We supply picking equipment to online retailers, whose pickers still push hand trolleys through shelf aisles. We want a self-driving picking cart that follows a pick list, waits while a person fills its totes, and drives on.

1. Volume: 300 a year.
2. It carries six of our folding totes, 530 x 366 x 272 mm, one order in each, and the picker must not confuse them. Goods weigh up to 100 kg in all and 17 kg in one tote. Leave at least 200 mm of hand room above each tote.
3. With totes it is at most 700 mm wide, 1,050 mm long and 1.95 m high. It turns on the spot within 1.4 m.
4. It weighs at most 80 kg without totes.
5. It drives at 1.5 m/s on level floors, and more slowly on 3 degree ramps. Floors are dry, dusty concrete with 2 mm joints, and with hollows and humps of 10 mm under its length.
6. It runs eight hours on a charge. Our chargers give 48 V and 10 A through a GX20 four-pin plug.
7. It stops for people in its way, standing or lying (200 mm test body), and will be assessed to ISO 3691-4. It has a stop button within a standing person's reach, and lights at both ends.
8. Without power it stays put on a ramp. With the battery flat it can still be pushed by hand for 15 minutes.
9. It holds our 10.1 inch tablet, 250 x 156 x 10 mm, and a hand code reader that reaches every tote.
10. Battery and drive motors can be changed with the shelves in place.
11. Cost aim: 7,500 euros for parts and labour, with all tooling spread over the first year's robots.
12. We are a sheet-metal and machining shop. We have no welder, and two fitters assemble each robot.

## Design

**Six totes in a narrow aisle**

1. *Tote layout.* Two totes stand one behind the other, long side across, on three levels. Side by side they take 2 x 366 = 732 mm, over the width limit before any post is added. Three in line take 1,098 mm, over the length limit. Above a base that puts the lowest tote 334 mm up, four levels need 334 + 4 x 272 + 3 x 200 = 2,022 mm, which is too high. At a pitch of 530 mm, three levels leave 208 mm of hand room. A pitch of 570 mm would leave 248 mm, but put the top rail 80 mm higher on a cart that tips easily.

2. *Rack.* With no welder, I use 28 mm ribbed aluminium pipe and bought clamp connectors. Two bearers carry each shelf. With 37 kg on a shelf, each sees about 180 N x 796 mm / 8 = 18 N m. The lowest two see more: they reach 198 mm ahead of their support on the deck and carry the front posts there, about 210 N x 198 mm = 42 N m each. The plain 22.4/20 mm core alone would be stressed to about 105 MPa, and the ribs lower that. A retaining rail, its top 16 mm above the 0.8 mm shelf panel, keeps the totes in. Clip-on strips give each place its own colour.

**Grip that grows with the load**

3. *Load case.* I size for 176 kg: 67 kg of robot, 9 kg of totes and 100 kg of goods. A 3 degree ramp pulls 90 N, speeding up at 0.5 m/s2 takes 88 N, and rolling drag of 2 % takes 35 N. That is 213 N together.

4. *Drive axle near the middle.* It lies 90 mm behind the rack's middle. The farthest corner is then 587 mm away, and the turning circle is 1.17 m. With the axle back at the tail castors the circle would be 1.70 m.

5. *Rockers, not springs.* Four castors and two rigid drive wheels would lose grip over a 10 mm hollow. Springs set for 213 N at a friction of 0.4 would press with 532 N, out of the 746 N that the cart weighs with empty totes, and leave little on the castors. So a rocker on each side carries the drive wheel 150 mm ahead of its pivot and the tail castor 140 mm behind it. The tyre takes about half of whatever rests on the pivot, an estimated 272 N when full. At 3 degrees of droop the tyre falls 7.9 mm and the castor rises 7.3 mm, half of which counts at the axle, so it follows an 11 mm hollow. The 4 degrees the other way follow a 15 mm hump.
 The rocker is 15 mm plate. At the end of its 40 mm wide arm, 272 N x 100 mm gives 18 MPa, plus about 10 MPa from twist.

6. *Hub motors.* A 170 mm tyre at 170 rpm gives 1.51 m/s, slow enough for direct drive without a gearbox. Each wheel needs 213 x 0.085 / 2 = 9.1 N m to start uphill, against a 15 N m peak. A steady climb takes 5.3 N m, against 8 N m rated. The 20 mm hollow axle is stressed to 25 MPa at its clamp (272 N x 60 mm / 651 mm3). A 6003 and a 6004 bearing stand on either side of the tread's middle. A spring-applied 8 N m brake sits inside each drum; holding on the ramp takes 3.8 N m.

**A base without welds**

7. *Three plates on hexagon pillars.* The bottom plate is 6 mm, the middle plate 4 mm and the load deck 5 mm, all in 5052 aluminium. They weigh about 11 kg; steel of the same thickness would weigh about 31 kg and break the mass limit. The bottom plate is closed except for the wheel wells, and PVC pipe lines the castor wells against dust.

8. *Skin.* Four vacuum-formed ABS pieces, 3 mm thick with 1.5 degrees of draft, cover the base. The cost aim decides this: injection moulds for covers up to 713 mm long would weigh heavily on 300 robots. The top cover slides off forward, and the tail cover and tail shell slide off aft, all under the standing rack.

**Stopping for people**

9. *Forward.* A safety laser scanner looks out through a slot round the nose and sees about 225 degrees. From 1.5 m/s, 0.12 s of reaction and a ramp of 0.8 m/s2 take 1.6 m; the protective field is 2.8 m. On ramps the cart is held to 0.8 m/s.

10. *Backward.* A second scanner would cost too much, so reversing is held to 0.1 m/s behind a rubber bumper with a contact strip. The stop takes 18 mm, plus the strip's switching travel. The bumper is touched 20 mm before the stop button and reader holster, and gives 30 mm. If the switching travel exceeds 2 mm, the bumper must stand farther out.

11. *Brake release.* The brakes lie closed inside the drums, out of a lever's reach. A button on the mast, while held, lays a 24 V, 0.8 Ah reserve pack across both brakes: 0.8 Ah / 1.6 A = 30 minutes at best.

**Power, wires and mast**

12. *Battery.* A bought 48 V, 25 Ah pack holds 1,200 Wh; eight hours at 130 W take 1,040 Wh. It slides in from the tail onto a blind-mate dock.

13. *Wires.* Motor leads leave through the 11 mm axle bore in a slack loop. Snap bushes guard the wires that cross the middle plate. Mast leads run inside the mast and part at a coupler under its foot, and the lamp leads have loops so that the shells can be drawn back.

14. *Mast.* An extruded 120 x 60 mm tube behind the rack carries the tablet, the stop button at 1,354 mm and the reader on about 2.7 m of coiled cord. A hook ties its top to the rack.

**Making**

- Plates, brackets, rockers, wheel guards, shelf panels: laser-cut, folded where needed; threads made in jigs.
- Pillars, pivot pins, axles, hubs, drums, side covers: turned. Axle seats and pivot blocks: milled.
- Pipes, mast, adapter rails, runners, colour strips: extruded, then cut to length.
- Tyres and bumpers: compression moulded. Tablet holder: injection moulded; its grips are formed through windows in the back, so the mould needs no slides.
- Lenses and camera bezel: nylon powder printing. Holster: filament printing.
- Bought: stators, magnets, brakes, encoders, bearings, castors, battery, drives, safety controller, scanner, camera, computer, connectors, totes.

**Assembly**

1. Build the hub motors and rockers on the bench.
2. Fit lower pillars, battery tray, clevises, castor brackets and wheel guards to the bottom plate; lower in the rockers and add the castors.
3. Add drives, power board, camera, bumpers and skirts.
4. Fit the middle plate and its electronics; clamp the motors in from below; lay the harness.
5. Slide on the nose shell; add scanner tray, deck, rack and wired mast.
6. Slide in the battery, then fit tail shell and covers.
7. Fit tablet, reader and totes.

**Check against the brief**

- Volume: the processes suit 300 a year; the two fitters' hours per robot have to be timed.
- Totes, 208 mm hand room, colours: met. 100 kg: the bearers' 105 MPa stay below the alloy's yield of 170 MPa; the connectors' grip on the posts isn't shown, and has to be load-tested.
- Size: met, 622 mm wide, 949 mm long, 1,666 mm high, turning in 1.17 m. With the wider base it is 694 mm wide.
- Mass: the groups add up to about 67 kg. The wider base adds about 3 kg in plates (11 kg x 150 / 544), besides skin and bumpers. All this stays under 80 kg; to be weighed.
- Ramp torque: met, 9.1 against 15 N m. Speed: 1.51 m/s at 170 rpm, which the motor's maker has to confirm at 48 V. Grip on a dusty ramp: to be tested. Hollows and humps across the whole width: met, 11 and 15 mm; under one corner only: to be tested.
- 2 mm joints: to be tested, rolling and from standstill. From standstill against a joint, the full cart needs an estimated 255 N and a friction of at least 0.47. On dust it must take joints rolling. At a friction of 0.4 the tyres push with only 0.4 x 2 x 272 = 218 N. With goods in the nose totes alone each tyre bears about 155 N, as with empty totes, and they push with 0.4 x 2 x 155 = 124 N. So the drive software, not yet written, has to back the cart off the joint by 200 mm, at 0.1 m/s, and take it at 0.3 m/s. Each kilogram then carries 0.3 x 0.3 / 2 = 0.045 J, and lifting it by 2 mm takes 9.81 x 0.002 = 0.020 J; the rest is there for the knock. At 0.5 m/s2 the run takes 90 mm. With 51 kg in the nose totes alone it needs 127 x 0.5 + 25 = 89 N, which the tyres' 124 N cover. To be tested with both loads.
- Eight hours: met with a new pack if the estimated 130 W hold, 1,200 against 1,040 Wh, to be tested; below 87 % of its capacity the pack has to be replaced. Charger plug: fits; pin layout and charging voltage have to be asked of the buyer.
- Standing person: to be assessed. Person beside the cart: **missed**. As it turns on the spot, the rack's rear corners swing out to about 440 mm, past its side at 311 mm, where the scanner is blind. The sides need sensors of their own. Lying person: **missed**. The scan plane lies just above 200 mm, because the scanner looks out over the nose shell. Only the depth camera sees lower things, and it is no safety sensor. The scanner and its slot must move down into the nose shell, until the plane cuts the test body well below its top; lamps, camera and contactor have to make room.
- Stop button and lights: met, 1,354 mm up, and two lamps at each end.
- Holding on a ramp: met by the brakes, 8 against 3.8 N m; the tyres' hold on dust: to be tested. Hand pushing for 15 minutes: met on capacity, to be tested.
- Tablet: met, in a pocket 250.6 mm wide. Reader: met, 2.7 m of cord for about 1.4 m to the farthest tote's rim.
- Battery change: met; with the tail shell off, the 170 mm wide pack slides out between pillars 214 mm apart. Motor change: to be tested. With the cart on a hoist, the motors drop out through the bottom plate, but their plugs lie deep between the plates. If hands can't reach them, they must move to the wheel wells.
- Cost: not costed; parts, labour and tooling must be priced before release. Stock pipe, vacuum forming, printing and a single scanner serve it.
- No welding: met.

Weak spots: the rack is tall on a narrow base. An estimated 746 N x 166 mm / 1,396 mm = 89 N sideways at the top rail lifts one side of the cart with empty totes, so nobody may lean on it. With the shelves 570 mm apart, 84 N would do. With only the top shelf full it tips at about 11 degrees. Sideways stability is therefore **missed**. The base must grow to 694 mm, just inside the limit, which adds weight but puts castors and drive wheels 75 mm farther out; its plates then reach twice as far from the rack's rails to the pivots, to be checked for bending. Wheel wells, skin, bumpers and wires have to be laid out anew for it. At the top rail it should then take 746 N x 241 mm / 1,396 mm = 129 N to lift one side, to be measured, also without totes; a person leaning hard gives more, so the ban on leaning stays. The rack also reaches 85 mm ahead of the nose bumper, so that bumper is only a last resort.

To the buyer: the model that follows still has the high scanner, the unguarded sides and the narrow base. We can't release the robot until the scanner sees a lying person, the sides are guarded and the wider cart has passed the stability tests of the ISO 3691-4 assessment. Even then nobody may lean on it. The run at joints can be tuned during trials.

design.py (build123d, millimetres) builds the pieces and their assembly, and ends with product, the parts list, where each made piece names the folder of its shop programs. Its other words: bodies: what moves as one, the first standing still; joins: how the copies of a body hold; joints: a tree, each at 0 in the pose drawn; stops: copies that meet at the end of a range; rolls: how it runs on the floor; cables: drawn only; order: each copy with the way it comes from, and how far; show: about six seconds of the product at work; along: threaded on before the wire is fixed; carries: the load of its use; yearly: how many are made in a year; spec: the ratings, loads, sizes and flows of such a product; drives: what moves each axis; tools: tool points with their payload. Part 1 of 5:

FILE: design.py
"""Warehouse picking cart robot: a two-wheel base with hub motors, a mast with a tablet, and a pipe rack for six totes.

The nose points to -y. The origin lies on the floor under the middle of the rack.
"""

import functools
import itertools
import math

from build123d import *


LOW = (Align.CENTER, Align.CENTER, Align.MIN)
HIGH = (Align.CENTER, Align.CENTER, Align.MAX)
SIDES = (1, -1)  # +x first
PITCH = {3: 0.5, 4: 0.7, 5: 0.8, 6: 1, 8: 1.25, 12: 1.75}  # ISO coarse threads
CLEAR = {3: 3.4, 4: 4.5, 5: 5.5, 6: 6.6, 8: 9, 12: 13.5}  # ISO 273 medium clearance holes
LEAD_IN = 0.5


def both(*points):
    """Each point and its mirror image across the middle plane."""
    return [(side * x, *rest) for x, *rest in points for side in SIDES]


def corners(across, along, at=(0, 0)):
    return [(at[0] + i * across / 2, at[1] + j * along / 2) for j in (-1, 1) for i in SIDES]


def polar(radius, *angles):
    return [(radius * math.cos(math.radians(a)), radius * math.sin(math.radians(a))) for a in angles]


def spread(offsets, places):
    return [(x + u, y + v) for x, y in places for u, v in offsets]


# ---------------------------------------------------------------- skin of the base
HALF_WIDTH = 262  # at the lower edge of the shells
NOSE = (-318, 350, 120, -1)  # tip, radius of the end, radius of its corners, the way it points
TAIL = (496, 700, 80, 1)
DRAFT = 1.5
WALL = 3
EDGE_R = 6
SHELL_Z, SHELL_TOP = 57, 195
COVER_Z, COVER_TOP = 196, 270
SEAM_Y, SEAM_GAP = 90, 1
COVER_SEAM_Y = 400  # the top cover slides off forward, the tail cover aft, with rack and mast in place
FLANGE_INSET, FLANGE_SCREW_INSET = 34, 23
SLOT_TOP, SLOT_END_Y = 232, -130  # the laser scanner looks out here
CAMERA_Z = 110
WINDOW_W, WINDOW_H = 56, 84
BEZEL_RIM, BEZEL_FLANGE, BEZEL_BACK_Y = 4, 4, -310
PANE_T, PANE_LAP = 2, 3
NOSE_LAMP = [(-82, 12), (-42, -12), (69, -12), (59, 12)]  # the right-hand lens, seen square to its board
TAIL_LAMP = [(-66, 12.5), (-66, -12.5), (46, -12.5), (75, 12.5)]
LAMP_CORNER, LENS_PLAY, LENS_FLANGE, LENS_T, LENS_WALL = 3.2, 0.3, 2.5, 5, 1.5
NOSE_LAMP_SEAT = (175, -246, 174, 32)  # middle of the lamp board's face, and its angle to the end
TAIL_LAMP_SEAT = (182, 450, 157.5, 18)
BUMPER_Z, BUMPER_R, BUMPER_PROUD, BUMPER_TOP = 34, 14, 10, 56
BUMPER_FLANGE_INSET, BUMPER_SCREW_INSET = 26, 18
BUMPER_SKIN, BUMPER_WALL, BUMPER_NECK, BUMPER_LIP_Z = 2, 3, 1, 26.5  # the bead is hollow, and open below
TAIL_STROKE = 30  # the tail's bead stands so much further aft: it is touched 20 ahead of stop button and holster, and gives while the robot stops
TAIL_BEAD = (TAIL[0] + TAIL_STROKE, *TAIL[1:])
STRIP_INSET, STRIP_H, STRIP_END = (-6.5, -3), 11, 3  # a contact strip lies behind each bead's crest
STRIP_Z = BUMPER_Z - STRIP_H / 2
STRIP_LEAD, STRIP_LEAD_W = 10, 5  # its lead runs inward through a notch, so far from the +x end
CORE_H, CORE_END = 15, 14  # a foam core backs the strip
SKIRT_Y = (-40, 220)  # the bumpers end here, and a skirt runs between them on each side
SKIRT_T, SKIRT_INSET, SKIRT_TOP, SKIRT_PITCH = 2, 4, 70, 224  # it rises behind the shell's lower edge, and backs it


def on_outline(end, angle, inset):
    """The point of that end, so far inside the shell, where the outline has turned by angle from the tip."""
    tip, big, small, way = end
    a, joint = math.radians(angle), math.asin((HALF_WIDTH - small) / (big - small))
    hub = (big - small) * math.sin(min(a, joint)), (big - small) * math.cos(min(a, joint))
    return hub[0] + (small - inset) * math.sin(a), tip + way * (hub[1] + (small - inset) * math.cos(a) - big)


def lean(z):
    """How far the draft has drawn the skin in at this height."""
    return (z - SHELL_Z) * math.tan(math.radians(DRAFT))


def round_end(end, angles, side_y, inset):
    """Screw places round one end, and one on each straight side."""
    return both(*[tuple(round(v) for v in on_outline(end, a, inset)) for a in angles], (HALF_WIDTH - inset, side_y))


NOSE_SCREWS = round_end(NOSE, (30, 80), 50, FLANGE_SCREW_INSET)
TAIL_SCREWS = round_end(TAIL, (10, 60), 130, FLANGE_SCREW_INSET)
TRAY_SCREWS, SHELL_SCREWS = NOSE_SCREWS[:4], NOSE_SCREWS[4:] + TAIL_SCREWS  # the first four hold the scanner tray as well
NOSE_BUMPER_SCREWS = round_end(NOSE, (10, 25, 58), -66, BUMPER_SCREW_INSET)
TAIL_BUMPER_SCREWS = round_end(TAIL, (4, 13), 246, BUMPER_SCREW_INSET) + both((HALF_WIDTH - BUMPER_SCREW_INSET, 330))
DRIVER_HOLE = 9  # through shelf, covers and deck, for the screws below them
TOP_COVER_SCREWS, TAIL_COVER_SCREWS = both((60, -280), (232, -100), (232, 300)), both((160, 440))
COVER_SCREWS = TOP_COVER_SCREWS + TAIL_COVER_SCREWS
# Charge socket and power button sit in a recess of the chassis, behind a port in the -x side; the tail shell slides past them
POWER_BUTTON_Y, SOCKET_Y, PANEL_Z = 270, 310, 150
PANEL_X, PANEL_T, PANEL_W, PANEL_FOOT, PANEL_FLANGE, PANEL_RIM = -243, 2, 108, 116, 38, 10
PANEL_Y = (POWER_BUTTON_Y + SOCKET_Y) / 2
PANEL_SCREWS = [(-213, PANEL_Y + way * 40) for way in SIDES]
PORT_H = 56  # room for fingers on the plug's ring
# GX20-4 panel socket, with two power and two pilot pins; it goes in from behind
SOCKET_RING = 4  # pins on the circle
SOCKET_MID = 0  # pins in the middle, 0 or 1
SOCKET_PC = 11  # pins' circle
SOCKET_PIND = 2  # pin diameter
SOCKET_THREAD = 20  # thread, pitch 1 mm
SOCKET_FRONT = 13  # from the panel's back to the front end
SOCKET_FLANGE = 24  # flange diameter
SOCKET_FT = 2.5  # flange thickness
SOCKET_REAR = 20  # diameter behind the flange
SOCKET_BACK = 8.5  # from the panel's back to the insert's end
SOCKET_CUP = 5  # length of the solder cups
SOCKET_L = 26.5  # length overall
SOCKET_INSIDE = 17  # bore for the plug
SOCKET_NUT = 23  # nut across flats
SOCKET_NUTT = 2  # nut thickness
BUTTON_THREAD, RELEASE_THREAD, BUTTON_THREAD_L, BUTTON_DEEP, BUTTON_RIM, BUTTON_NUT_T = 19, 22, 16, 30, 1.5, 3
BARREL_PLAY = 0.2

# ---------------------------------------------------------------- chassis
PLATE_Z, PLATE_T, PLATE_INSET = 22, 6, 8
PLATE_CHAMFER, HOLE_CHAMFER = 0.5, 0.3  # on the outline and the wells from both faces, and on the holes from below
WELL_RIM = 100  # an opening with a longer rim is a well, one with a shorter rim a hole
PLATE_TOP = PLATE_Z + PLATE_T
LOWER_PILLAR, UPPER_PILLAR, PILLAR_AF = 160, 70, 14
STUD_L, STUD_RELIEF = 15, (4.6, 2.5)
END_THREAD = 17  # depth of the M6 threads in the ends of a bar
MID_Z, MID_T, MID_INSET = PLATE_TOP + LOWER_PILLAR, 4, 11
MID_TOP = MID_Z + MID_T
DECK_Z, DECK_T, DECK_INSET = MID_TOP + UPPER_PILLAR, 5, 12
DECK_TOP = DECK_Z + DECK_T
PILLARS = both((115, -118), (210, -40), (210, 208), (115, 262), (120, 440))  # two flank each rocker's pivot; the battery slides out between the last four
NOSE_PILLARS = both((52, -190))
MID_WINDOWS = [((0, -158), 76, 40), ((0, 325), 140, 150), ((187, 22), 70, 80), *[(at, 120, 74) for at in both((144, -177))],
               *[(at, 62, 90) for at in both((58, 102))], ((0, -15), 120, 76)]  # middle, width, length
DECK_WINDOWS = [((0, -200), 146, 120), ((0, -25), 170, 140), ((0, 98), 146, 60), ((0, 195), 146, 100), ((0, 320), 146, 110),
                *[(at, 66, 212) for at in both((187, 80))], *[(at, 66, 146) for at in both((185, 303))], *[(at, 60, 150) for at in both((185, -140))]]
WINDOW_R = 15
GROMMETS = [(0, 90), *both((140, -70), (198, 392)), (176, -48), (110, -10)]
GROMMET_HOLE = 20
TRAY_T, TRAY_INSET, TRAY_WALL_TOP, TRAY_CABLE_Z = 1.5, 11, 260, 216

# ---------------------------------------------------------------- castors
AXLE_Y, TRACK, WHEEL_D, TYRE_W = 90, 400, 170, 50
# The castors stand as far out in the corners as they can swivel, those at the nose ahead of the middle of the nose totes
NOSE_CASTOR, TAIL_CASTOR, NOSE_BRACKET_TURN = (150, -197), (185, 380), 49  # the nose brackets lie along the nose's curve
NOSE_CASTORS, TAIL_CASTORS = both(NOSE_CASTOR), both(TAIL_CASTOR)
CASTORS = NOSE_CASTORS + TAIL_CASTORS
CASTOR_D, CASTOR_W, CASTOR_H, CASTOR_TRAIL = 75, 25, 100, 20
CASTOR_SEAT, CASTOR_STEM, CASTOR_STEM_L, CASTOR_T = 50, 12, 35, 2.5
CASTOR_RACE, CASTOR_RACE_H, CASTOR_HUB, CASTOR_AXLE = 50, 9, 32, 8
GUARD_D, GUARD_WALL, GUARD_PLAY = 125, 2, 0.4  # a length of pipe lines each castor's well
TAIL_GUARD_D, TAIL_GUARD_H, TAIL_WELLS = 140, 70, both((178, TAIL_CASTOR[1]))  # wider and lower, as the tail castors rock
NOSE_WELL, TAIL_WELL = GUARD_D + GUARD_PLAY, TAIL_GUARD_D + GUARD_PLAY
ROOF_D, ROOF_T = 116, 1  # a disc rides on each tail castor, and roofs its well
BRACKET_T, BRACKET_BEND, BRACKET_W, BRACKET_SPAN, BRACKET_L, BRACKET_PITCH, BRACKET_ROOF = 5, 7.5, 78, 142, 202, (54, 182), 126
ARCH_X, ARCH_W, ARCH_SPAN, ARCH_H, ARCH_L, ARCH_T, ARCH_PITCH = 189, 86, 186, 156, 220, 1, (56, 208)  # a guard over each drive wheel

# ---------------------------------------------------------------- hub motor, along its axle outward from the middle of the tread
AXLE_END, AXLE_D, AXLE_BORE, AXLE_BORE_END = -104, 20, 11, 22
COLLAR_Z, COLLAR_D = -38, 26
HUB_Z, HUB_TOP, HUB_SEAT, HUB_PRESS = -14, 8, 22, 0.06  # H7/v6: the aluminium hub stays tight when brake and windings warm it
JOURNAL_Z, JOURNAL_D = 28, 17
INNER_BEARING, OUTER_BEARING = (20, 42, 12, 27), (17, 35, 10, 22.8)  # 6004 and 6003: bore, outside, width, inner ring
FLAT_DEPTH = 1.5
KEY, KEY_L, KEY_Z, KEY_DEPTH, KEY_HUB_DEPTH = 6, 14, -5, 3.5, 2.8  # DIN 6885 A
WIRE_SLOT_W, WIRE_SLOT_L, WIRE_SLOT_Z = 8, 16, 15
PHASE_D, PHASE_WAYS, LEAD_D, LEAD_WAYS = 2, [(-2.2, 2.3), (0, 2.3), (2.2, 2.3)], 2.4, [(2.7, -1), (-2.7, -1), (0, -1)]  # two rows of wires in the bore
WIRE_SEAL_L = 10
STATOR_D, STATOR_BORE, STACK_Z, STACK_L, SLOTS = 115, 76, -8, 22, 27
YOKE_R, SHOE_R, TOOTH_W, SLOT_MOUTH, END_WINDING = 42, 55, 5, 2, 4
HUB_FLANGE_D = 82
RING_D, RING_Z, RING_L, MAGNETS, MAGNET_T, AIR_GAP = 128, -9, 26, 30, 3, 0.5
DRUM_D, DRUM_LIP_D, DRUM_THROAT_D, DRUM_FLOOR, DRUM_FACE = 144, 149, 124, 27, 31
BOSS_D, BOSS_END, BOSS_RELIEF_D = 48, 42, 30
MANDREL_THREAD, MANDREL_DEPTH, MANDREL_HOLE = 5, 6, 20  # a mandrel, screwed on the axle's tip, leads the drum over the stator; a puller's screw enters here too
COVER_T, SPIGOT_L, COVER_BOSS_D, COVER_END = 5, 2, 68, -58
SEAL_D, SEAL_W = 35, 7
COVER_BOLTS = polar(69, *range(0, 360, 60))
DRIVE_PINS = polar(26.5, 0, 90, 180, 270)
PIN_D, PIN_L, PIN_HOLE, PIN_DEPTH = 6, 16, 5.98, 8.5
BRAKE_D, BRAKE_BORE, BRAKE_COIL_L, BRAKE_PLATE_BORE, BRAKE_END = 94, 30, 11, 62, -34.5
DISC_Z, DISC_T, DISC_D, DISC_BORE = -32, 4, 80, 44
DISC_PLAY, DISC_LEAD_IN = 0.3, 1  # of the holes for the drive pins
BRAKE_BOLTS = polar(28, 0, 120, 240)
BRAKE_WIRE, BRAKE_WIRE_D = (10, 28), 8
ENCODER_D, ENCODER_BORE, ENCODER_T = 58, 40, 3
READER_AT, READER_SIZE, READER_BOLTS = (-24.5, 0), (13, 28), [(-24.5, -10), (-24.5, 10)]
HALL_POSTS, HALL_POST_L = polar(33, -28, 28), 12
HALL_R, HALL_ARC, HALL_SENSOR_R, HALL_STEP = (29, 57.5), 45, 55, 32
BEARING_PRESS = 0.02  # N7, as the outer rings turn; retaining compound keeps them fast when the aluminium is warm
END_FLOAT = 0.2  # so that closing the drum does not squeeze the bearings
BOND = 0.06  # room for adhesive, on the diameter

# ---------------------------------------------------------------- suspension
# A rocker on each side carries the drive wheel and the tail castor: the tyre takes its share of every load, and props the body against a lean
ROCKER_Z, ROCKER_T, ROCKER_R, ROCKER_KNEE = CASTOR_H + ROOF_T, 15, 8, (190, 205)  # the front arm turns outward here, behind the wheel guard
ROCKER_TOP, ROCKER_TAPER = ROCKER_Z + ROCKER_T, 15
DROOP, BUMP = 3, 4  # degrees: the tyre follows a hollow of 11 and a crest of 15 between the castors
SEAT_X, SEAT_W, SEAT_PLAY = 120, 40, 0.1
SEAT_AT = (SEAT_X, AXLE_Y)
CAP_L, CAP_T, CAP_GAP, CAP_PITCH = 48, 10, 0.5, (24, 33)
CAP_BOLTS, SEAT_PINS = corners(*CAP_PITCH), [(0, way * CAP_PITCH[1] / 2) for way in SIDES]
BLOCK, BLOCK_PITCH = (76, 40, 30), (52, 28)
BLOCK_BOLTS, BLOCK_PINS = corners(*BLOCK_PITCH), [(0, way * BLOCK_PITCH[1] / 2) for way in SIDES]
PIVOT_AT, PIVOT_Z, PIVOT_D = (TAIL_CASTOR[0], 240), ROCKER_Z - BLOCK[2] / 2, 16  # level with the axle, so that braking presses the tyre down
BUSH_D, BUSH_L, BUSH_FLANGE, BUSH_WALL, BUSH_PLAY = 18, 17, 24, 1, 0.04  # in an H7 bore, on an f7 pin
PIVOT_FLOAT = 0.3
PIVOT_L = BLOCK[0] + 2 * BUSH_WALL + PIVOT_FLOAT
LUG_R, CLEVIS_BOLTS, CLEVIS_PINS = 12, corners(40, 22), both((26, 0))
SPRING_PIN_D = 5  # nominal diameter: that of the drilled hole
SPRING_PIN_L = 24  # length
SPRING_PIN_WALL = 1  # wall thickness
SPRING_PIN_CHAMFER = 1  # length of the tapered ends
SPRING_PIN_SLOT = 0.6  # slot width, fitted
BUFFER_D = 25  # diameter at the post
BUFFER_D2 = 21.0  # diameter at the free end
BUFFER_H = 10  # height of the buffer, without the stud
BUFFER_STUD = 6  # stud thread: M
BUFFER_L = 18  # stud length
BUFFER_PLATE = 2  # plate thickness
STOP_POSTS, STOP_POST_L, STOP_POST_THREAD = both((SEAT_X, 163), (PIVOT_AT[0], 295)), 58.5, 20  # against droop, then against bump
WHEEL_WELL_X, WHEEL_WELL_L, AXLE_WELL_X, AXLE_WELL_L = (140, 244), 176, 92, 54  # the motor drops out through the floor, with its axle

# ---------------------------------------------------------------- electrics
BOARD_T, STANDOFF_L = 1.6, 8
BATTERY, BATTERY_AT = (170, 290, 118), (0, 290)
STRAP_T, STRAP_W, STRAP_L, STRAP_PITCH, STRAP_PLAY, STRAPS_Y = 1.5, 25, 210, 192, 0.8, (180, 398)
BED_T, BED_H, BED_Y = 2, 30, (119, 433)  # the tray lifts the pack above the tail bumper
PAD_T, PAD_SQUEEZE = 4, 1.2
KEEPER_T, KEEPER_W, KEEPER_H, KEEPER_FOOT, KEEPER_BOLTS, KEEPER_ADJUST = 4, 80, 70, 31, both((22, 21)), 2
DOCK, DOCK_PITCH, DOCK_NOSE, DOCK_NOSE_Z = (96, 24, 46), (110, 0), (60, 10, 16), 24  # the pack plugs itself in as it slides home
BATTERY_BACK, DOCK_AT = BATTERY_AT[1] + BATTERY[1] / 2, (0, BATTERY_AT[1] - (BATTERY[1] + DOCK[1]) / 2)
EAR_T = 3
# Units that are screwed down by two ears: middle, body, hole pitch; plugs on top or at an end
DRIVES_AT, DRIVE, DRIVE_PITCH = both((42, -35)), (76, 100, 30), (56, 110)
CONTACTOR_AT, CONTACTOR, CONTACTOR_PITCH = (0, -218), (36, 46, 44), (0, 58)
COMPUTER_AT, COMPUTER, COMPUTER_PITCH = (0, -15), (150, 110, 42), (162, 80)
# Converters, relay and reserve pack lie outboard of the rack's rails, under windows of the deck
CONVERTERS_AT, CONVERTER, CONVERTER_PITCH = both((186, 125)), (56, 74, 24), (0, 86)
RELAY_AT, RELAY, RELAY_PITCH = (186, 303), (70, 110, 24), (0, 122)
RESERVE_AT, RESERVE_CASE = (-186, 24), (56, 74, 42)  # the brakes' reserve pack: four layers of five AAA cells and their charger, on a converter's ears
BRAKE_COUPLER_AT, MAST_COUPLER_AT, COUPLER, COUPLER_PITCH, COUPLER_WAYS = (0, 56), (0, 447), (40, 24, 16), (52, 0), both((10, 0))
SPEAKER_AT, SPEAKER, SPEAKER_PITCH = (-180, 330), (56, 56, 34), (0, 68)
ANTENNAS = both((205, -100))
PLUG_H = 10
SCANNER_AT, SCANNER_CASE, SCANNER_EARS, SCANNER_PITCH, SCANNER_D, SCANNER_H = (0, -235), 80, (104, 48), (94, 36), 60, 39
SCANNER_SUNK, SCANNER_R, SCANNER_PLUGS = 56, 8, {"safety": 14, "fields": 0, "data": -14}  # its case hangs through the middle plate
CAMERA, CAMERA_BACK_Y, CAMERA_PITCH = (25, 25, 90), -281, 45
CAMERA_BRACKET_T, CAMERA_BRACKET_W, CAMERA_FOOT, CAMERA_FEET = 2, 44, 26, both((13, -263))
POWER_BOARD, POWER_AT, POWER_HOLES = (130, 80), (0, -138), corners(120, 70)
POWER_PLUGS = {"battery": (-40, 26), "contactor": (0, 0), "converter 12": (-42, -30), "converter 24": (-22, -30), "drive -x": (18, 27), "drive +x": (42, 27), "precharge": (0, -27)}
CONTROL_BOARD, CONTROL_AT, CONTROL_HOLES = (110, 76), (0, 195), corners(100, 66)
CONTROL_PLUGS = {"24 V": (44, 14), "safety": (44, -10), "brake +x": (30, -30), "brake -x": (16, -30), "CAN": (-9, -30), "host": (-30, -30),
                 "nose lamp +x": (30, 30), "nose lamp -x": (16, 30), "tail lamp +x": (2, 30), "tail lamp -x": (-12, 30), "release": (5, -30)}
LAMP_BOARD, LAMP_HOLES, LAMP_POST_D = (84, 18), both((36, 0)), 6

# ---------------------------------------------------------------- mast
MAST_W, MAST_D, MAST_R, MAST_WALL, MAST_Y = 120, 60, 14, 2, 447
FOOT, FOOT_T, FOOT_R, FOOT_BOLTS, FOOT_HOLE = (180, 64), 6, 14, corners(152, 32), 30
MAST_Z, MAST_TOP, MAST_CAP_T = DECK_TOP + FOOT_T, 1376, 6
PORTS, PORT_D = corners(104, 44), 10  # screw ports in the corners
BEAD_W, BEAD_T = 9, 5  # the wall is this thick where it is tapped
TIE_T, TIE_W, TIE_PLAY, TIE_SCREWS = 3, 60, 0.5, both((18, 426))  # a hook from the mast's cap over the top rail
STOP_Z, STOP_HOLE = 1354, 22.3
RESET_Z, RELEASE_Z = 1315, 1265  # reset and brake release buttons, in the +x side
MAST_BUTTONS = [(RESET_Z, BUTTON_THREAD), (RELEASE_Z, RELEASE_THREAD)]
STOP_THREAD, STOP_COLLAR, STOP_COLLAR_H, STOP_HEAD, STOP_HEAD_H, STOP_RISE, STOP_TRAVEL, STOP_DEEP = 22, 29.5, 11, 40, 19, 39, 5, 47
TABLET, TABLET_SCREEN, TABLET_TILT = (250, 156, 10), (206, 140), 15
HOLDER_T, HOLDER_GRIP, HOLDER_PLAY, HOLDER_UP, HOLDER_DRAFT = 3, (16, 112), 0.3, 22, 1
HOLDER_ROOT = HOLDER_T / 2  # radius of its inside corners
STAND_T, STAND_W, STAND_Y, STAND_L = 4, 70, 443, 125
STAND_FEET, HOLDER_BOLTS = both((24, 466)), corners(50, 60, (0, 58))
TABLET_PORTS = (-47, 68)  # along the tablet's lower edge: from the mast, and to the hand scanner
CAP_CABLE, CAP_CABLE_D = (47, 449), 18  # its bush passes a USB-C plug, 12.35 x 6.5
HOLSTER_AT, HOLSTER, HOLSTER_T, HOLSTER_BOLTS = (26, 1160), (56, STOP_RISE, 36), 3, [(0, -10), (0, -48)]  # no deeper than the stop button
HOLSTER_SLOT = 16  # the cord leaves through it
GRIP_D, GRIP_L, GRIP_Y, SCANNER_HEAD = 24, 52, 21, (50, 34, 44)
CARD, CARD_AT, CARD_T = (148, 222), (-226, 1393), 0.5
CLIP_AT = (452, 1358)  # a P-clip on the -x side takes the pull off the plug of the coiled cord
P_CLIP_D = 4  # diameter of the cable, pipe or hose that it holds
P_CLIP_W = 12  # width of the steel band
P_CLIP_T = 0.8  # thickness of the band
P_CLIP_LINER = 1.5  # thickness of the rubber under the band
P_CLIP_BEND = 1.5  # inner radius of the upper leg's bend
P_CLIP_HOLE = 5.3  # screw hole
P_CLIP_HX = 11.0  # from the bundle's axis to the screw
P_CLIP_END = 17.0  # from the bundle's axis to the legs' end
P_CLIP_RUN = 3.21  # straight rubber on the lower leg
P_CLIP_ARC = 268  # how far the rubber goes round the loop
P_CLIP_WIDE = 14.4  # width over the rubber

# ---------------------------------------------------------------- rack
PIPE, CORE_D, PIPE_BORE = 28, 22.4, 20  # 28 mm ribbed pipe for stock clamp connectors
RIB_W, RIB_NECK, RIB_LAND, RIB_ROOT, CLAW_R = 10, 9, 1.2, 9.4, 11.3
POST_X, POST_Y, POST_Z, POST_TOP = 296, 398, 274, 1510
SHELF_Z, SHELF_PITCH, RAIL_RISE = 298, 530, 38
SHELVES = [SHELF_Z + k * SHELF_PITCH for k in range(3)]
REACH, SPIGOT, SCREW_AT = 38, 22, 28  # a connector holds its pipe's end this far from the axis that it grips
BEARER_X, BASE_BEARER_X, BASE_BEARER_END = 100, 115, 436
CROSS_L, SIDE_L = 2 * (POST_X - REACH), 2 * (POST_Y - REACH)
STUB_L, BASE_BEARER_L = POST_X - BASE_BEARER_X - 2 * REACH, BASE_BEARER_END + POST_Y - REACH
RUNNER_TOP, RUNNER_W, RUNNER_WALL, RUNNER_WEB, RUNNER_KNEE, RUNNER_L = 35, 22, 1.4, 2, 24, SIDE_L - 4
RUNNER_BARB, TRIM_BARB, TRIM_GRIP = 0.5, 0.35, 0.04  # a trim's legs are drawn this tight on each side of the rib
SHELF_T, SHELF_W, SHELF_L, SHELF_FOOT, SHELF_BEND = 0.8, 556, 756, 22, 1  # a panel lies on the runners
SHELF_HEM, SHELF_HEM_W = 5, 544  # the leg that is folded back at each edge, and its width at the ends
SHELF_HOLE, SHELF_CHAMFER = DRIVER_HOLE + 2, 0.2  # the holes for a driver, broken from both faces
LINK_L, LINK_W, REAR_LINK_X = 40, 22, -45
TRIM_W, TRIM_T, POST_TRIM_L, TRIM_GAP = 21, 1.2, 176, 1
CROSS_TRIM_L, SIDE_TRIM_L = CROSS_L - 2 * TRIM_GAP, SIDE_L / 2 - 2 * TRIM_GAP
TRIM_DROP = SHELF_Z - POST_Z
PIPE_CAP_T = 3
ADAPTER_Y, ADAPTER_L, ADAPTER_W, ADAPTER_CROWN, ADAPTER_T = -200, 584, 56, 26, 3
ADAPTER_H = SHELF_Z - PIPE / 2 - DECK_TOP
ADAPTER_BOLTS = both(*[(21, y) for y in (15, 292, 564)])  # across and along the rail
BEARER_BOLTS = (40, 210, 375, 545)
ADAPTER_SCREWS = spread(ADAPTER_BOLTS, both((BASE_BEARER_X, ADAPTER_Y)))
TOTE, TOTE_R, TOTE_RIM, TOTE_RIM_W, TOTE_FLOOR = (530, 366, 272), 12, 68, 16, 16  # 40 litre folding tote
TOTES_Y = (-169, 199)


# ================================================================ features that several pieces share
def end_arcs(end, inset):
    """The three arcs round one end of the base."""
    _, big, small, way = end
    joints = both(on_outline(end, math.degrees(math.asin((HALF_WIDTH - small) / (big - small))), inset))
    with BuildLine() as arcs:
        ThreePointArc(joints[1], on_outline(end, 0, inset), joints[0])
        for side, start, stop in zip(SIDES, joints, both(on_outline(end, 90, inset))):
            RadiusArc(start, stop, side * way * (small - inset))
    return arcs.edges()


def plan(inset):
    """The base seen from above, so far inside the shell's lower edge."""
    with BuildSketch() as outline:
        with BuildLine():
            add(end_arcs(NOSE, inset) + end_arcs(TAIL, inset))
            for start, stop in zip(both(on_outline(NOSE, 90, inset)), both(on_outline(TAIL, 90, inset))):
                Line(start, stop)
        make_face()
    return outline.sketch


@functools.cache
def tub(bottom, top, inset, edge=0):
    """The solid skin between two heights, with draft and a rounded upper edge."""
    with BuildPart() as skin:
        extrude(plan(inset + lean(bottom)).moved(Pos(0, 0, bottom)), amount=top - bottom, dir=(0, 0, 1), taper=DRAFT)
        if edge:
            fillet(skin.edges().group_by(Axis.Z)[-1], edge)
    return skin.part


def turned(profile):
    """A solid of revolution about z from (radius, z) corners."""
    with BuildPart() as solid:
        with BuildSketch(Plane.XZ):
            Polygon(*profile, align=None)
        revolve(axis=Axis.Z)
    return solid.part


def drill_point(d):
    return d / 2 / math.tan(math.radians(59))


@functools.cache
def blind_thread(d, depth):
    """The room that tap drill and tap take, from z = 0 downward."""
    core, drilled = d - PITCH[d], depth + 3 * PITCH[d]
    return turned([(0, 0), (d / 2, 0), (d / 2, -depth), (core / 2, -depth), (core / 2, -drilled), (0, -drilled - drill_point(core))])


def holes(places, d):
    with BuildSketch() as pattern:
        with Locations(*places):
            Circle(d / 2)
    return pattern.sketch


def windows(rows):
    with BuildSketch() as pattern:
        for at, width, length in rows:
            with Locations(at):
                RectangleRounded(width, length, WINDOW_R)
    return pattern.sketch


def bent(points, thickness, radius):
    """The section of a bent sheet, from the corners of its middle line."""
    with BuildLine() as middle:
        FilletPolyline(*points, radius=radius + thickness / 2)
    with BuildSketch() as strip:
        for edge in middle.edges():
            left, right = ([round(edge @ t + (edge % t).rotate(Axis.Z, 90) * side * thickness / 2, 6) for t in (0, 0.5, 1)] for side in SIDES)
            with BuildLine():
                for first, between, last in (left, right):
                    Line(first, last) if edge.geom_type == GeomType.LINE else ThreePointArc(first, between, last)
                Line(left[0], right[0])
                Line(left[2], right[2])
            make_face()
    return strip.sketch


def hat(span, height, length, thickness, radius):
    """The section of a bracket that bridges span at this clear height, with its feet turned outward."""
    leg, low, high = (span + thickness) / 2, thickness / 2, height + thickness / 2
    return bent([(-length / 2, low), (-leg, low), (-leg, high), (leg, high), (leg, low), (length / 2, low)], thickness, radius)


def ears(pitch, at=(0, 0)):
    """The screw places of a unit: two, or four if it has a pitch both ways."""
    return sorted(set(corners(*pitch, at)))


BRACKETS = [Location((x, y, 0), math.copysign(NOSE_BRACKET_TURN, -x)) for x, y in NOSE_CASTORS]
BRACKET_SCREWS = [tuple((place * Pos(x, y)).position)[:2] for place in BRACKETS for x, y in corners(*BRACKET_PITCH)]
STRAP_SCREWS = both(*[(STRAP_PITCH / 2, y) for y in STRAPS_Y])
KEEPER_SCREWS = spread(KEEPER_BOLTS, [(0, BATTERY_BACK)])
ARCH_SCREWS = spread(corners(*ARCH_PITCH), both((ARCH_X, AXLE_Y)))
CLEVIS_SCREWS, PLATE_PINS = spread(CLEVIS_BOLTS, both(PIVOT_AT)), spread(CLEVIS_PINS, both(PIVOT_AT))
ROCKER_PINS = spread(SEAT_PINS, [SEAT_AT]) + spread(BLOCK_PINS, [PIVOT_AT])
LOWER_UNIT_SCREWS = [*[p for at in DRIVES_AT for p in ears(DRIVE_PITCH, at)], *ears(CONTACTOR_PITCH, CONTACTOR_AT), *ears(COUPLER_PITCH, BRAKE_COUPLER_AT)]
DOCK_SCREWS = ears(DOCK_PITCH, DOCK_AT)
SCANNER_SCREWS = ears(SCANNER_PITCH, SCANNER_AT)
UPPER_UNIT_SCREWS = [*ears(COMPUTER_PITCH, COMPUTER_AT), *[p for at in (*CONVERTERS_AT, RESERVE_AT) for p in ears(CONVERTER_PITCH, at)], *ears(RELAY_PITCH, RELAY_AT),
                     *ears(SPEAKER_PITCH, SPEAKER_AT), *SCANNER_SCREWS, *ears(COUPLER_PITCH, MAST_COUPLER_AT)]
POWER_POSTS, CONTROL_POSTS = spread(POWER_HOLES, [POWER_AT]), spread(CONTROL_HOLES, [CONTROL_AT])
FOOT_SCREWS = spread(FOOT_BOLTS, [(0, MAST_Y)])
SKIRT_SCREWS = corners(2 * (HALF_WIDTH - BUMPER_SCREW_INSET), SKIRT_PITCH, (0, AXLE_Y))


# ================================================================ chassis
def wheel_wells():
    with BuildSketch() as wells:
        with Locations(*both((sum(WHEEL_WELL_X) / 2, AXLE_Y))):
            RectangleRounded(WHEEL_WELL_X[1] - WHEEL_WELL_X[0], WHEEL_WELL_L, 10)
        with Locations(*both((WHEEL_WELL_X[0], AXLE_Y))):
            RectangleRounded(2 * (WHEEL_WELL_X[0] - AXLE_WELL_X), AXLE_WELL_L, 6)
    return wells.sketch


def bottom_blank():
    """Closed, but for the wells of the six wheels."""
    with BuildPart() as plate:
        with BuildSketch():
            add(plan(PLATE_INSET))
            add(wheel_wells(), mode=Mode.SUBTRACT)
            add(holes(NOSE_CASTORS, NOSE_WELL), mode=Mode.SUBTRACT)
            add(holes(TAIL_WELLS, TAIL_WELL), mode=Mode.SUBTRACT)
            add(holes(PLATE_PINS, SPRING_PIN_D), mode=Mode.SUBTRACT)
            add(holes(PILLARS + NOSE_PILLARS + STOP_POSTS, CLEAR[6]), mode=Mode.SUBTRACT)
            add(holes(BRACKET_SCREWS + CLEVIS_SCREWS + STRAP_SCREWS + KEEPER_SCREWS, 6), mode=Mode.SUBTRACT)
            add(holes(NOSE_BUMPER_SCREWS + TAIL_BUMPER_SCREWS + SKIRT_SCREWS, 5), mode=Mode.SUBTRACT)
            add(holes(LOWER_UNIT_SCREWS + CAMERA_FEET + ARCH_SCREWS, 4), mode=Mode.SUBTRACT)
            add(holes(POWER_POSTS, 3), mode=Mode.SUBTRACT)
        extrude(amount=PLATE_T)
    return plate.part


def open_rims(face):
    """The outline of a plate's face, and the rims of its wells."""
    return [face.outer_wire(), *[wire for wire in face.inner_wires() if wire.length > WELL_RIM]]


def hole_rims(face):
    return [wire for wire in face.inner_wires() if wire.length < WELL_RIM]


def make_bottom_plate():
    with BuildPart() as plate:
        add(bottom_blank())
        chamfer([edge for wire in hole_rims(plate.faces().sort_by(Axis.Z)[0]) for edge in wire.edges()], HOLE_CHAMFER)
        chamfer([edge for face in plate.faces().filter_by(Axis.Z) for wire in open_rims(face) for edge in wire.edges()], PLATE_CHAMFER)
    return plate.part


def make_skirt():
    """The one at +x; its origin lies on the bottom plate, under the middle of the axle."""
    upright = HALF_WIDTH - SKIRT_INSET - SKIRT_T / 2
    with BuildPart() as skirt:
        with BuildSketch(Plane.XZ):
            add(bent([(HALF_WIDTH - BUMPER_FLANGE_INSET, SKIRT_T / 2), (upright, SKIRT_T / 2), (upright, SKIRT_TOP - PLATE_TOP)], SKIRT_T, SKIRT_T))
        extrude(amount=(SKIRT_Y[1] - SKIRT_Y[0]) / 2 - SEAM_GAP, both=True)
        fillet(skirt.edges().filter_by(Axis.X).group_by(Axis.Z)[-1], 6)
        with BuildSketch():
            with Locations((0, -AXLE_Y)):
                add(wheel_wells())
                add(holes(SKIRT_SCREWS, CLEAR[5]))
        extrude(amount=SKIRT_T, mode=Mode.SUBTRACT)
    return skirt.part


def make_middle_plate():
    with BuildPart() as plate:
        with BuildSketch():
            add(plan(MID_INSET))
            add(windows(MID_WINDOWS), mode=Mode.SUBTRACT)
            with Locations(SCANNER_AT):
                RectangleRounded(SCANNER_CASE + 2, SCANNER_CASE + 2, SCANNER_R + 1, mode=Mode.SUBTRACT)
            add(holes(GROMMETS, GROMMET_HOLE), mode=Mode.SUBTRACT)
            add(holes(PILLARS + NOSE_PILLARS, CLEAR[6]), mode=Mode.SUBTRACT)
            add(holes(ANTENNAS, 5), mode=Mode.SUBTRACT)
            add(holes(NOSE_SCREWS + TAIL_SCREWS + UPPER_UNIT_SCREWS + PANEL_SCREWS, 4), mode=Mode.SUBTRACT)
            add(holes(CONTROL_POSTS, 3), mode=Mode.SUBTRACT)
        extrude(amount=MID_T)
    return plate.part


def countersink(d):
    """The hole for an ISO 10642 screw, from z = 0 downward."""
    head = 1.12 * d
    return turned([(0, 0), (head, 0), (CLEAR[d] / 2, CLEAR[d] / 2 - head), (CLEAR[d] / 2, -20), (0, -20)])


def make_load_deck():
    with BuildPart() as deck:
        with BuildSketch():
            add(plan(DECK_INSET))
            add(windows(DECK_WINDOWS), mode=Mode.SUBTRACT)
            add(holes([(0, MAST_Y)], FOOT_HOLE), mode=Mode.SUBTRACT)
            add(holes(NOSE_SCREWS + TAIL_SCREWS, DRIVER_HOLE), mode=Mode.SUBTRACT)
            add(holes(FOOT_SCREWS + ADAPTER_SCREWS, 5), mode=Mode.SUBTRACT)
            add(holes(COVER_SCREWS, 4), mode=Mode.SUBTRACT)
        extrude(amount=DECK_T)
        with Locations(*[(x, y, DECK_T) for x, y in PILLARS]):
            add(countersink(6), mode=Mode.SUBTRACT)
    return deck.part


def tapped_hexagon(length, depth):
    with BuildPart() as pillar:
        with BuildSketch():
            RegularPolygon(PILLAR_AF / 2, 6, major_radius=False)
        extrude(amount=length)
        with Locations(Pos(0, 0, length), Rot(180, 0, 0)):
            add(blind_thread(6, depth), mode=Mode.SUBTRACT)
    return pillar.part


def make_lower_pillar():
    return tapped_hexagon(LOWER_PILLAR, END_THREAD)


def stud_profile():
    relief_d, relief_l = STUD_RELIEF
    return [(0, -STUD_L), (2.3, -STUD_L), (3, 0.7 - STUD_L), (3, -relief_l), (relief_d / 2, -relief_l), (relief_d / 2, 0), (0, 0)]


def make_upper_pillar():
    with BuildPart() as pillar:
        with BuildSketch():
            RegularPolygon(PILLAR_AF / 2, 6, major_radius=False)
        extrude(amount=UPPER_PILLAR)
        add(turned(stud_profile()))
        with Locations((0, 0, UPPER_PILLAR)):
            add(blind_thread(6, END_THREAD), mode=Mode.SUBTRACT)
    return pillar.part


def make_castor_bracket():
    """A hat, whose crown widens to a roof over the guard."""
    crown = CASTOR_H - PLATE_TOP
    with BuildPart() as bracket:
        with BuildSketch(Plane.YZ):
            add(hat(BRACKET_SPAN, crown, BRACKET_L, BRACKET_T, BRACKET_BEND))
        extrude(amount=BRACKET_W / 2, both=True)
        fillet(bracket.edges().filter_by(Axis.Z).filter_by(lambda e: abs(e.center().Y) > BRACKET_L / 2 - 1), 8)
        with BuildSketch(Plane.XY.offset(crown)):
            Circle(BRACKET_ROOF / 2)
        extrude(amount=BRACKET_T)
        for places, d in ((corners(*BRACKET_PITCH), CLEAR[6]), ([(0, 0)], CLEAR[CASTOR_STEM])):
            extrude(holes(places, d), amount=CASTOR_H, mode=Mode.SUBTRACT)
    return bracket.part


def make_castor_guard():
    return ring(GUARD_D, GUARD_D - 2 * GUARD_WALL, CASTOR_H - PLATE_Z)


def make_tail_castor_guard():
    return ring(TAIL_GUARD_D, TAIL_GUARD_D - 2 * GUARD_WALL, TAIL_GUARD_H)


def make_castor_roof():
    return ring(ROOF_D, CLEAR[CASTOR_STEM], ROOF_T)


def make_wheel_guard():
    with BuildPart() as guard:
        with BuildSketch(Plane.YZ):
            add(hat(ARCH_SPAN, ARCH_H, ARCH_L, ARCH_T, 2 * ARCH_T))
        extrude(amount=ARCH_W / 2, both=True)
        fillet(guard.edges().filter_by(Axis.Z).filter_by(lambda e: abs(e.center().Y) > ARCH_L / 2 - 1), 4)
        extrude(holes(corners(*ARCH_PITCH), CLEAR[4]), amount=ARCH_T, mode=Mode.SUBTRACT)
    return guard.part


def make_battery_tray():
    """A raised bed, on which the pack slides in under the straps."""
    with BuildPart() as tray:
        with BuildSketch(Plane.XZ.offset(-BED_Y[1])):
            add(hat(BATTERY[0] - 2 * BED_T, BED_H - BED_T, STRAP_L, BED_T, BED_T))
        extrude(amount=BED_Y[1] - BED_Y[0])
        fillet(tray.edges().filter_by(Axis.Z).filter_by(lambda e: abs(e.center().X) > STRAP_L / 2 - 1), 4)
        with BuildSketch():
            add(holes(STRAP_SCREWS, CLEAR[6]))
            add(holes(DOCK_SCREWS, 4))
            add(windows([(BATTERY_AT, 110, 230)]))
        extrude(amount=BED_H, mode=Mode.SUBTRACT)
    return tray.part


STRAP_H = BED_H - BED_T + BATTERY[2] + PAD_T - PAD_SQUEEZE


def make_battery_strap():
    with BuildPart() as strap:
        with BuildSketch(Plane.XZ):
            add(hat(BATTERY[0] + STRAP_PLAY, STRAP_H, STRAP_L, STRAP_T, STRAP_T))
        extrude(amount=STRAP_W / 2, both=True)
        fillet(strap.edges().filter_by(Axis.Z).filter_by(lambda e: abs(e.center().X) > STRAP_L / 2 - 1), 4)
        extrude(holes(both((STRAP_PITCH / 2, 0)), CLEAR[6]), amount=STRAP_T, mode=Mode.SUBTRACT)
    return strap.part


def make_battery_keeper():
    """It holds the pack on its dock; the origin lies on the bottom plate, under the pack's back."""
    t = KEEPER_T
    with BuildPart() as keeper:
        with BuildSketch(Plane.YZ):
            add(bent([(KEEPER_FOOT, t / 2), (t / 2, t / 2), (t / 2, KEEPER_H)], t, t))
        extrude(amount=KEEPER_W / 2, both=True)
        fillet(keeper.edges().filter_by(Axis.Y).group_by(Axis.Z)[-1], 6)
        with BuildSketch():
            with Locations(*KEEPER_BOLTS):
                SlotCenterToCenter(KEEPER_ADJUST, CLEAR[6], rotation=90)
        extrude(amount=t, mode=Mode.SUBTRACT)
    return keeper.part


def make_service_panel():
    """It hangs under the middle plate, on which its origin lies. Three rims close the gap to the shell."""
    t, half = PANEL_T, (PANEL_W - PANEL_T) / 2
    web, rim, foot = PANEL_X + t / 2, PANEL_X - PANEL_RIM, PANEL_FOOT - MID_Z
    with BuildPart() as panel:
        with BuildSketch(Plane.XZ.offset(-PANEL_Y)):
            add(bent([(PANEL_X + PANEL_FLANGE, -t / 2), (web, -t / 2), (web, foot + t / 2), (rim, foot + t / 2)], t, t))
        extrude(amount=PANEL_W / 2 - 3 * t, both=True)
        with BuildSketch(Plane.XY.offset(foot / 2)):
            add(bent([(rim, PANEL_Y + half), (web, PANEL_Y + half), (web, PANEL_Y - half), (rim, PANEL_Y - half)], t, t))
        extrude(amount=-foot / 2 - 3 * t, both=True)
        extrude(holes(PANEL_SCREWS, CLEAR[4]), amount=-t, mode=Mode.SUBTRACT)
        with BuildSketch(Plane.YZ.offset(PANEL_X)):
            for y, d in ((POWER_BUTTON_Y, BUTTON_THREAD), (SOCKET_Y, SOCKET_THREAD)):
                add(holes([(y, PANEL_Z - MID_Z)], d + BARREL_PLAY))
        extrude(amount=t, mode=Mode.SUBTRACT)
    return panel.part


def make_battery_pad():
    with BuildPart() as pad:
        with BuildSketch():
            RectangleRounded(BATTERY[0] - 10, STRAP_W, 3)
        extrude(amount=PAD_T)
    return pad.part


def make_camera_bracket():
    t, rise = CAMERA_BRACKET_T, CAMERA_Z - PLATE_TOP
    with BuildPart() as bracket:
        with BuildSketch(Plane.YZ):
            add(bent([(CAMERA_FOOT, t / 2), (t / 2, t / 2), (t / 2, rise + CAMERA_PITCH / 2 + 10)], t, t))
        extrude(amount=CAMERA_BRACKET_W / 2, both=True)
        fillet(bracket.edges().filter_by(Axis.Y).group_by(Axis.Z)[-1], 6)
        extrude(holes([(x, y - CAMERA_BACK_Y) for x, y in CAMERA_FEET], CLEAR[4]), amount=t, mode=Mode.SUBTRACT)
        with BuildSketch(Plane.XZ):
            add(holes(ears((0, CAMERA_PITCH), (0, rise)), CLEAR[3]))
        extrude(amount=-t, mode=Mode.SUBTRACT)
    return bracket.part


def scanner_flange(grow):
    """The top of the scanner's case, with an ear at each side."""
    with BuildSketch() as flange:
        RectangleRounded(SCANNER_CASE + 2 * grow, SCANNER_CASE + 2 * grow, SCANNER_R + grow)
        RectangleRounded(*[size + 2 * grow for size in SCANNER_EARS], 4 + grow)
    return flange.sketch


def make_scanner_tray():
    """The black floor and back wall of the slot round the nose."""
    wall_y, half = SLOT_END_Y + TRAY_T / 2, HALF_WIDTH - TRAY_INSET
    with BuildPart() as tray:
        with BuildSketch():
            add(plan(TRAY_INSET))
            split(bisect_by=Plane.XZ.offset(-SLOT_END_Y + 4), keep=Keep.TOP)
            with Locations(SCANNER_AT):
                add(scanner_flange(1.5), mode=Mode.SUBTRACT)
            add(holes(NOSE_PILLARS, 13), mode=Mode.SUBTRACT)
            add(holes(TRAY_SCREWS, CLEAR[4]), mode=Mode.SUBTRACT)
        extrude(amount=TRAY_T)
        with BuildSketch(Plane.YZ):
            add(bent([(SLOT_END_Y - 5, TRAY_T / 2), (wall_y, TRAY_T / 2), (wall_y, TRAY_WALL_TOP - SHELL_TOP)], TRAY_T, TRAY_T))
        extrude(amount=half, both=True)
        with BuildSketch(Plane.XZ.offset(-wall_y)):
            add(holes([(0, TRAY_CABLE_Z - SHELL_TOP)], GROMMET_HOLE))
        extrude(amount=TRAY_T, both=True, mode=Mode.SUBTRACT)
    return tray.part


# ================================================================ skin
def lamp_outline(points, side, grow=0):
    """A lamp's window as seen square to its board."""
    with BuildSketch() as outline:
        Polygon(*[(side * x, z) for x, z in points][::side], align=None)
        fillet(outline.vertices(), LAMP_CORNER)
        if grow:
            offset(amount=grow)
    return outline.sketch

def window_outline(grow):
    with BuildSketch() as outline:
        with Locations((0, CAMERA_Z)):
            SlotOverall(WINDOW_H + 2 * grow, WINDOW_W + 2 * grow, rotation=90)
    return outline.sketch


def through_end(outline, end):
    """An outline in x and z, drawn along y through one end of the base."""
    tip, _, _, way = end
    with BuildPart() as prism:
        extrude(Plane.XZ.offset(-tip) * outline, amount=160, dir=(0, -way, 0))
    return prism.part


def lamp_seat(seat, end, side):
    """The lamp board's lit face; its z points at the lens."""
    x, y, z, angle = seat
    out = Vector(side * math.sin(math.radians(angle)), end[3] * math.cos(math.radians(angle)), 0)
    return Plane((side * x, y, z), x_dir=Vector(0, 0, 1).cross(out), z_dir=out).location


def lamp_prism(points, seat, end, side, grow=0):
    with BuildPart() as prism:
        extrude(lamp_seat(seat, end, side) * Pos(0, 0, -12) * lamp_outline(points, side, grow), amount=40)
    return prism.part


def shell_half(end, screws, lamp, seat):
    way = end[3]
    with BuildPart() as shell:
        add(tub(SHELL_Z, SHELL_TOP, 0, EDGE_R))
        add(tub(SHELL_Z - 1, SHELL_TOP - WALL, WALL, EDGE_R - WALL), mode=Mode.SUBTRACT)
        with BuildSketch(Plane.XY.offset(SHELL_TOP)):
            add(plan(FLANGE_INSET))
            add(holes(screws, CLEAR[5]))  # wide, so that the plastic can grow
        extrude(amount=-WALL, mode=Mode.SUBTRACT)
        for side in SIDES:
            add(lamp_prism(lamp, seat, end, side), mode=Mode.SUBTRACT)
        split(bisect_by=Plane((0, SEAM_Y + way * SEAM_GAP / 2, 0), z_dir=(0, way, 0)), keep=Keep.TOP)
    return shell.part


def make_nose_shell():
    with BuildPart() as shell:
        add(shell_half(NOSE, NOSE_SCREWS, NOSE_LAMP, NOSE_LAMP_SEAT))
        add(through_end(window_outline(BEZEL_RIM), NOSE), mode=Mode.SUBTRACT)
    return shell.part


PORT_PLANE = Plane((lean(PANEL_Z) - HALF_WIDTH, PANEL_Y, PANEL_Z), x_dir=(0, -1, 0), z_dir=(-1, 0, 0))


def port_outline(grow):
    with BuildSketch() as outline:
        SlotCenterToCenter(SOCKET_Y - POWER_BUTTON_Y, PORT_H + 2 * grow)
    return outline.sketch


def make_tail_shell():
    with BuildPart() as shell:
        add(shell_half(TAIL, TAIL_SCREWS, TAIL_LAMP, TAIL_LAMP_SEAT))
        extrude(PORT_PLANE * port_outline(0), amount=2 * WALL, both=True, mode=Mode.SUBTRACT)
    return shell.part


def rail_slots():
    """Where the adapter rails reach the deck; they are open toward the tail."""
    with BuildSketch() as slots:
        with Locations(*both((BASE_BEARER_X, ADAPTER_Y - 4))):
            RectangleRounded(ADAPTER_W + 6, ADAPTER_L + 40, 8.5, align=(Align.CENTER, Align.MIN))
    return slots.sketch


def foot_notch():
    """Where the mast's foot reaches the deck; it is open toward the nose."""
    back = MAST_Y + FOOT[1] / 2 + 1
    with BuildSketch() as notch:
        with Locations((0, back)):
            RectangleRounded(FOOT[0] + 2, back - COVER_SEAM_Y + 30, FOOT_R + 1, align=(Align.CENTER, Align.MAX))
    return notch.sketch


SPEAKER_HOLES = [SPEAKER_AT, *spread(polar(12, *range(0, 360, 60)), [SPEAKER_AT])]


def cover_part(way, opening, screw_holes):
    with BuildPart() as cover:
        add(tub(COVER_Z, COVER_TOP, 0, EDGE_R))
        add(tub(COVER_Z - 1, COVER_TOP - WALL, WALL, EDGE_R - WALL), mode=Mode.SUBTRACT)
        with BuildSketch(Plane.XY.offset(COVER_TOP)):
            add(opening)
            add(holes(screw_holes, CLEAR[5]))
            add(holes(NOSE_SCREWS + TAIL_SCREWS, DRIVER_HOLE))  # warm air leaves here as well
        extrude(amount=-WALL, mode=Mode.SUBTRACT)
        split(bisect_by=Plane((0, COVER_SEAM_Y + way * SEAM_GAP / 2, 0), z_dir=(0, way, 0)), keep=Keep.TOP)
    return cover.part


def make_top_cover():
    with BuildPart() as cover:
        add(cover_part(-1, rail_slots(), TOP_COVER_SCREWS + SPEAKER_HOLES))
        with Locations((0, SLOT_END_Y, SLOT_TOP)):  # the scanner's slot
            Box(3 * HALF_WIDTH, HALF_WIDTH, SLOT_TOP - SHELL_Z, align=(Align.CENTER, Align.MAX, Align.MAX), mode=Mode.SUBTRACT)
    return cover.part


def make_tail_cover():
    return cover_part(1, foot_notch(), TAIL_COVER_SCREWS)


def rim_line(end, stop_y, inset=0):
    """So far inside the shell's lower edge, round one end as far as the skirts."""
    with BuildLine() as rim:
        add(end_arcs(end, inset))
        for x, y in both(on_outline(end, 90, inset)):
            Line((x, y), (x, stop_y))
    return Wire(rim.edges())


def rim_band(outer_end, outer, inner_end, inner, stop_y, z=0):
    """The level face between two such lines."""
    with BuildSketch(Plane.XY.offset(z)) as band:
        with BuildLine():
            add(rim_line(outer_end, stop_y, outer).edges() + rim_line(inner_end, stop_y, inner).edges())
            for start, stop in zip(both((HALF_WIDTH - outer, stop_y)), both((HALF_WIDTH - inner, stop_y))):
                Line(start, stop)
        make_face()
    return band.sketch


def rim_plane(stop_y):
    """Across that edge, at its +x end; x runs inward from the shell."""
    return Plane((HALF_WIDTH, stop_y, 0), x_dir=(-1, 0, 0), z_dir=(0, 1, 0))


def strip_lead_y(end, stop_y):
    return stop_y + end[3] * STRIP_LEAD


def bead_section(hollow):
    """The bead outside its middle; the skin has a flat for the contact strip behind its crest."""
    middle, corner = BUMPER_R - BUMPER_PROUD, (Align.MAX, Align.MIN)
    with BuildSketch() as room:
        with Locations((middle, BUMPER_Z)):
            Circle(BUMPER_R - BUMPER_SKIN)
            Rectangle(BUMPER_R, BUMPER_R, align=(Align.MAX, Align.MAX))
        with Locations((STRIP_INSET[0], 0)):
            Rectangle(BUMPER_R, BUMPER_TOP, align=corner, mode=Mode.SUBTRACT)
    with BuildSketch() as bead:
        with Locations((middle, BUMPER_Z)):
            Circle(BUMPER_R)
        with Locations((middle, BUMPER_LIP_Z)):
            Rectangle(2 * BUMPER_R, 2 * BUMPER_R, align=corner, mode=Mode.INTERSECT)
        if hollow:
            add(room.sketch, mode=Mode.SUBTRACT)
    return bead.sketch


def bumper(end, bead, stop_y, screws):
    """A thin round skin, closed at its ends. Its roof carries a neck under the shell, and leads to a wall whose flange lies on the bottom plate."""
    middle, back, roof = BUMPER_R - BUMPER_PROUD, PLATE_INSET + BUMPER_WALL, BUMPER_Z + BUMPER_R - BUMPER_SKIN
    with BuildPart() as rubber:
        sweep(rim_plane(stop_y) * bead_section(hollow=True), path=rim_line(bead, stop_y))
        extrude(rim_band(bead, middle, end, back, stop_y, roof), amount=BUMPER_SKIN)
        extrude(rim_band(end, BUMPER_NECK, end, BUMPER_NECK + BUMPER_SKIN, stop_y, roof), amount=BUMPER_TOP - roof)
        extrude(rim_band(end, PLATE_INSET, end, back, stop_y, PLATE_TOP), amount=roof - PLATE_TOP)
        extrude(rim_band(end, back, end, BUMPER_FLANGE_INSET, stop_y, PLATE_TOP), amount=BUMPER_Z - PLATE_TOP)
        with BuildSketch(rim_plane(stop_y)):
            add(bead_section(hollow=False))
            Polygon((middle, BUMPER_LIP_Z), (PLATE_INSET, PLATE_TOP), (PLATE_INSET, roof), (middle, roof), align=None)
            mirror(about=Plane.YZ.offset(HALF_WIDTH))
        extrude(amount=BUMPER_SKIN, dir=(0, end[3], 0))
        with BuildSketch(rim_plane(strip_lead_y(end, stop_y))):  # the notch for the strip's lead
            Rectangle(BUMPER_FLANGE_INSET, BUMPER_Z, align=(Align.MIN, Align.MIN))
        extrude(amount=STRIP_LEAD_W / 2, both=True, mode=Mode.SUBTRACT)
        with BuildSketch():
            add(holes(screws, CLEAR[5]))
            add(holes(TAIL_WELLS, TAIL_WELL + 2))  # the flange gives way to the castors' guards and brackets
            with Locations(*BRACKETS):
                Circle(NOSE_WELL / 2 + 1)
                RectangleRounded(BRACKET_W + 2, BRACKET_L + 2, 9)
        extrude(amount=BUMPER_Z, mode=Mode.SUBTRACT)
    return rubber.part


def contact_strip(bead, stop_y):
    with BuildPart() as strip:
        extrude(rim_band(bead, STRIP_INSET[0], bead, STRIP_INSET[1], stop_y + bead[3] * STRIP_END), amount=STRIP_H)
    return strip.part


def bumper_core(end, bead, stop_y):
    with BuildPart() as core:
        extrude(rim_band(bead, STRIP_INSET[1], end, PLATE_INSET, stop_y + end[3] * CORE_END), amount=CORE_H)
    return core.part


def make_nose_contact_strip():
    return contact_strip(NOSE, SKIRT_Y[0])


def make_tail_contact_strip():
    return contact_strip(TAIL_BEAD, SKIRT_Y[1])


def make_nose_bumper_core():
    return bumper_core(NOSE, NOSE, SKIRT_Y[0])


def make_tail_bumper_core():
    return bumper_core(TAIL, TAIL_BEAD, SKIRT_Y[1])


def make_nose_bumper():
    return bumper(NOSE, NOSE, SKIRT_Y[0], NOSE_BUMPER_SCREWS)


def make_tail_bumper():
    return bumper(TAIL, TAIL_BEAD, SKIRT_Y[1], TAIL_BUMPER_SCREWS)
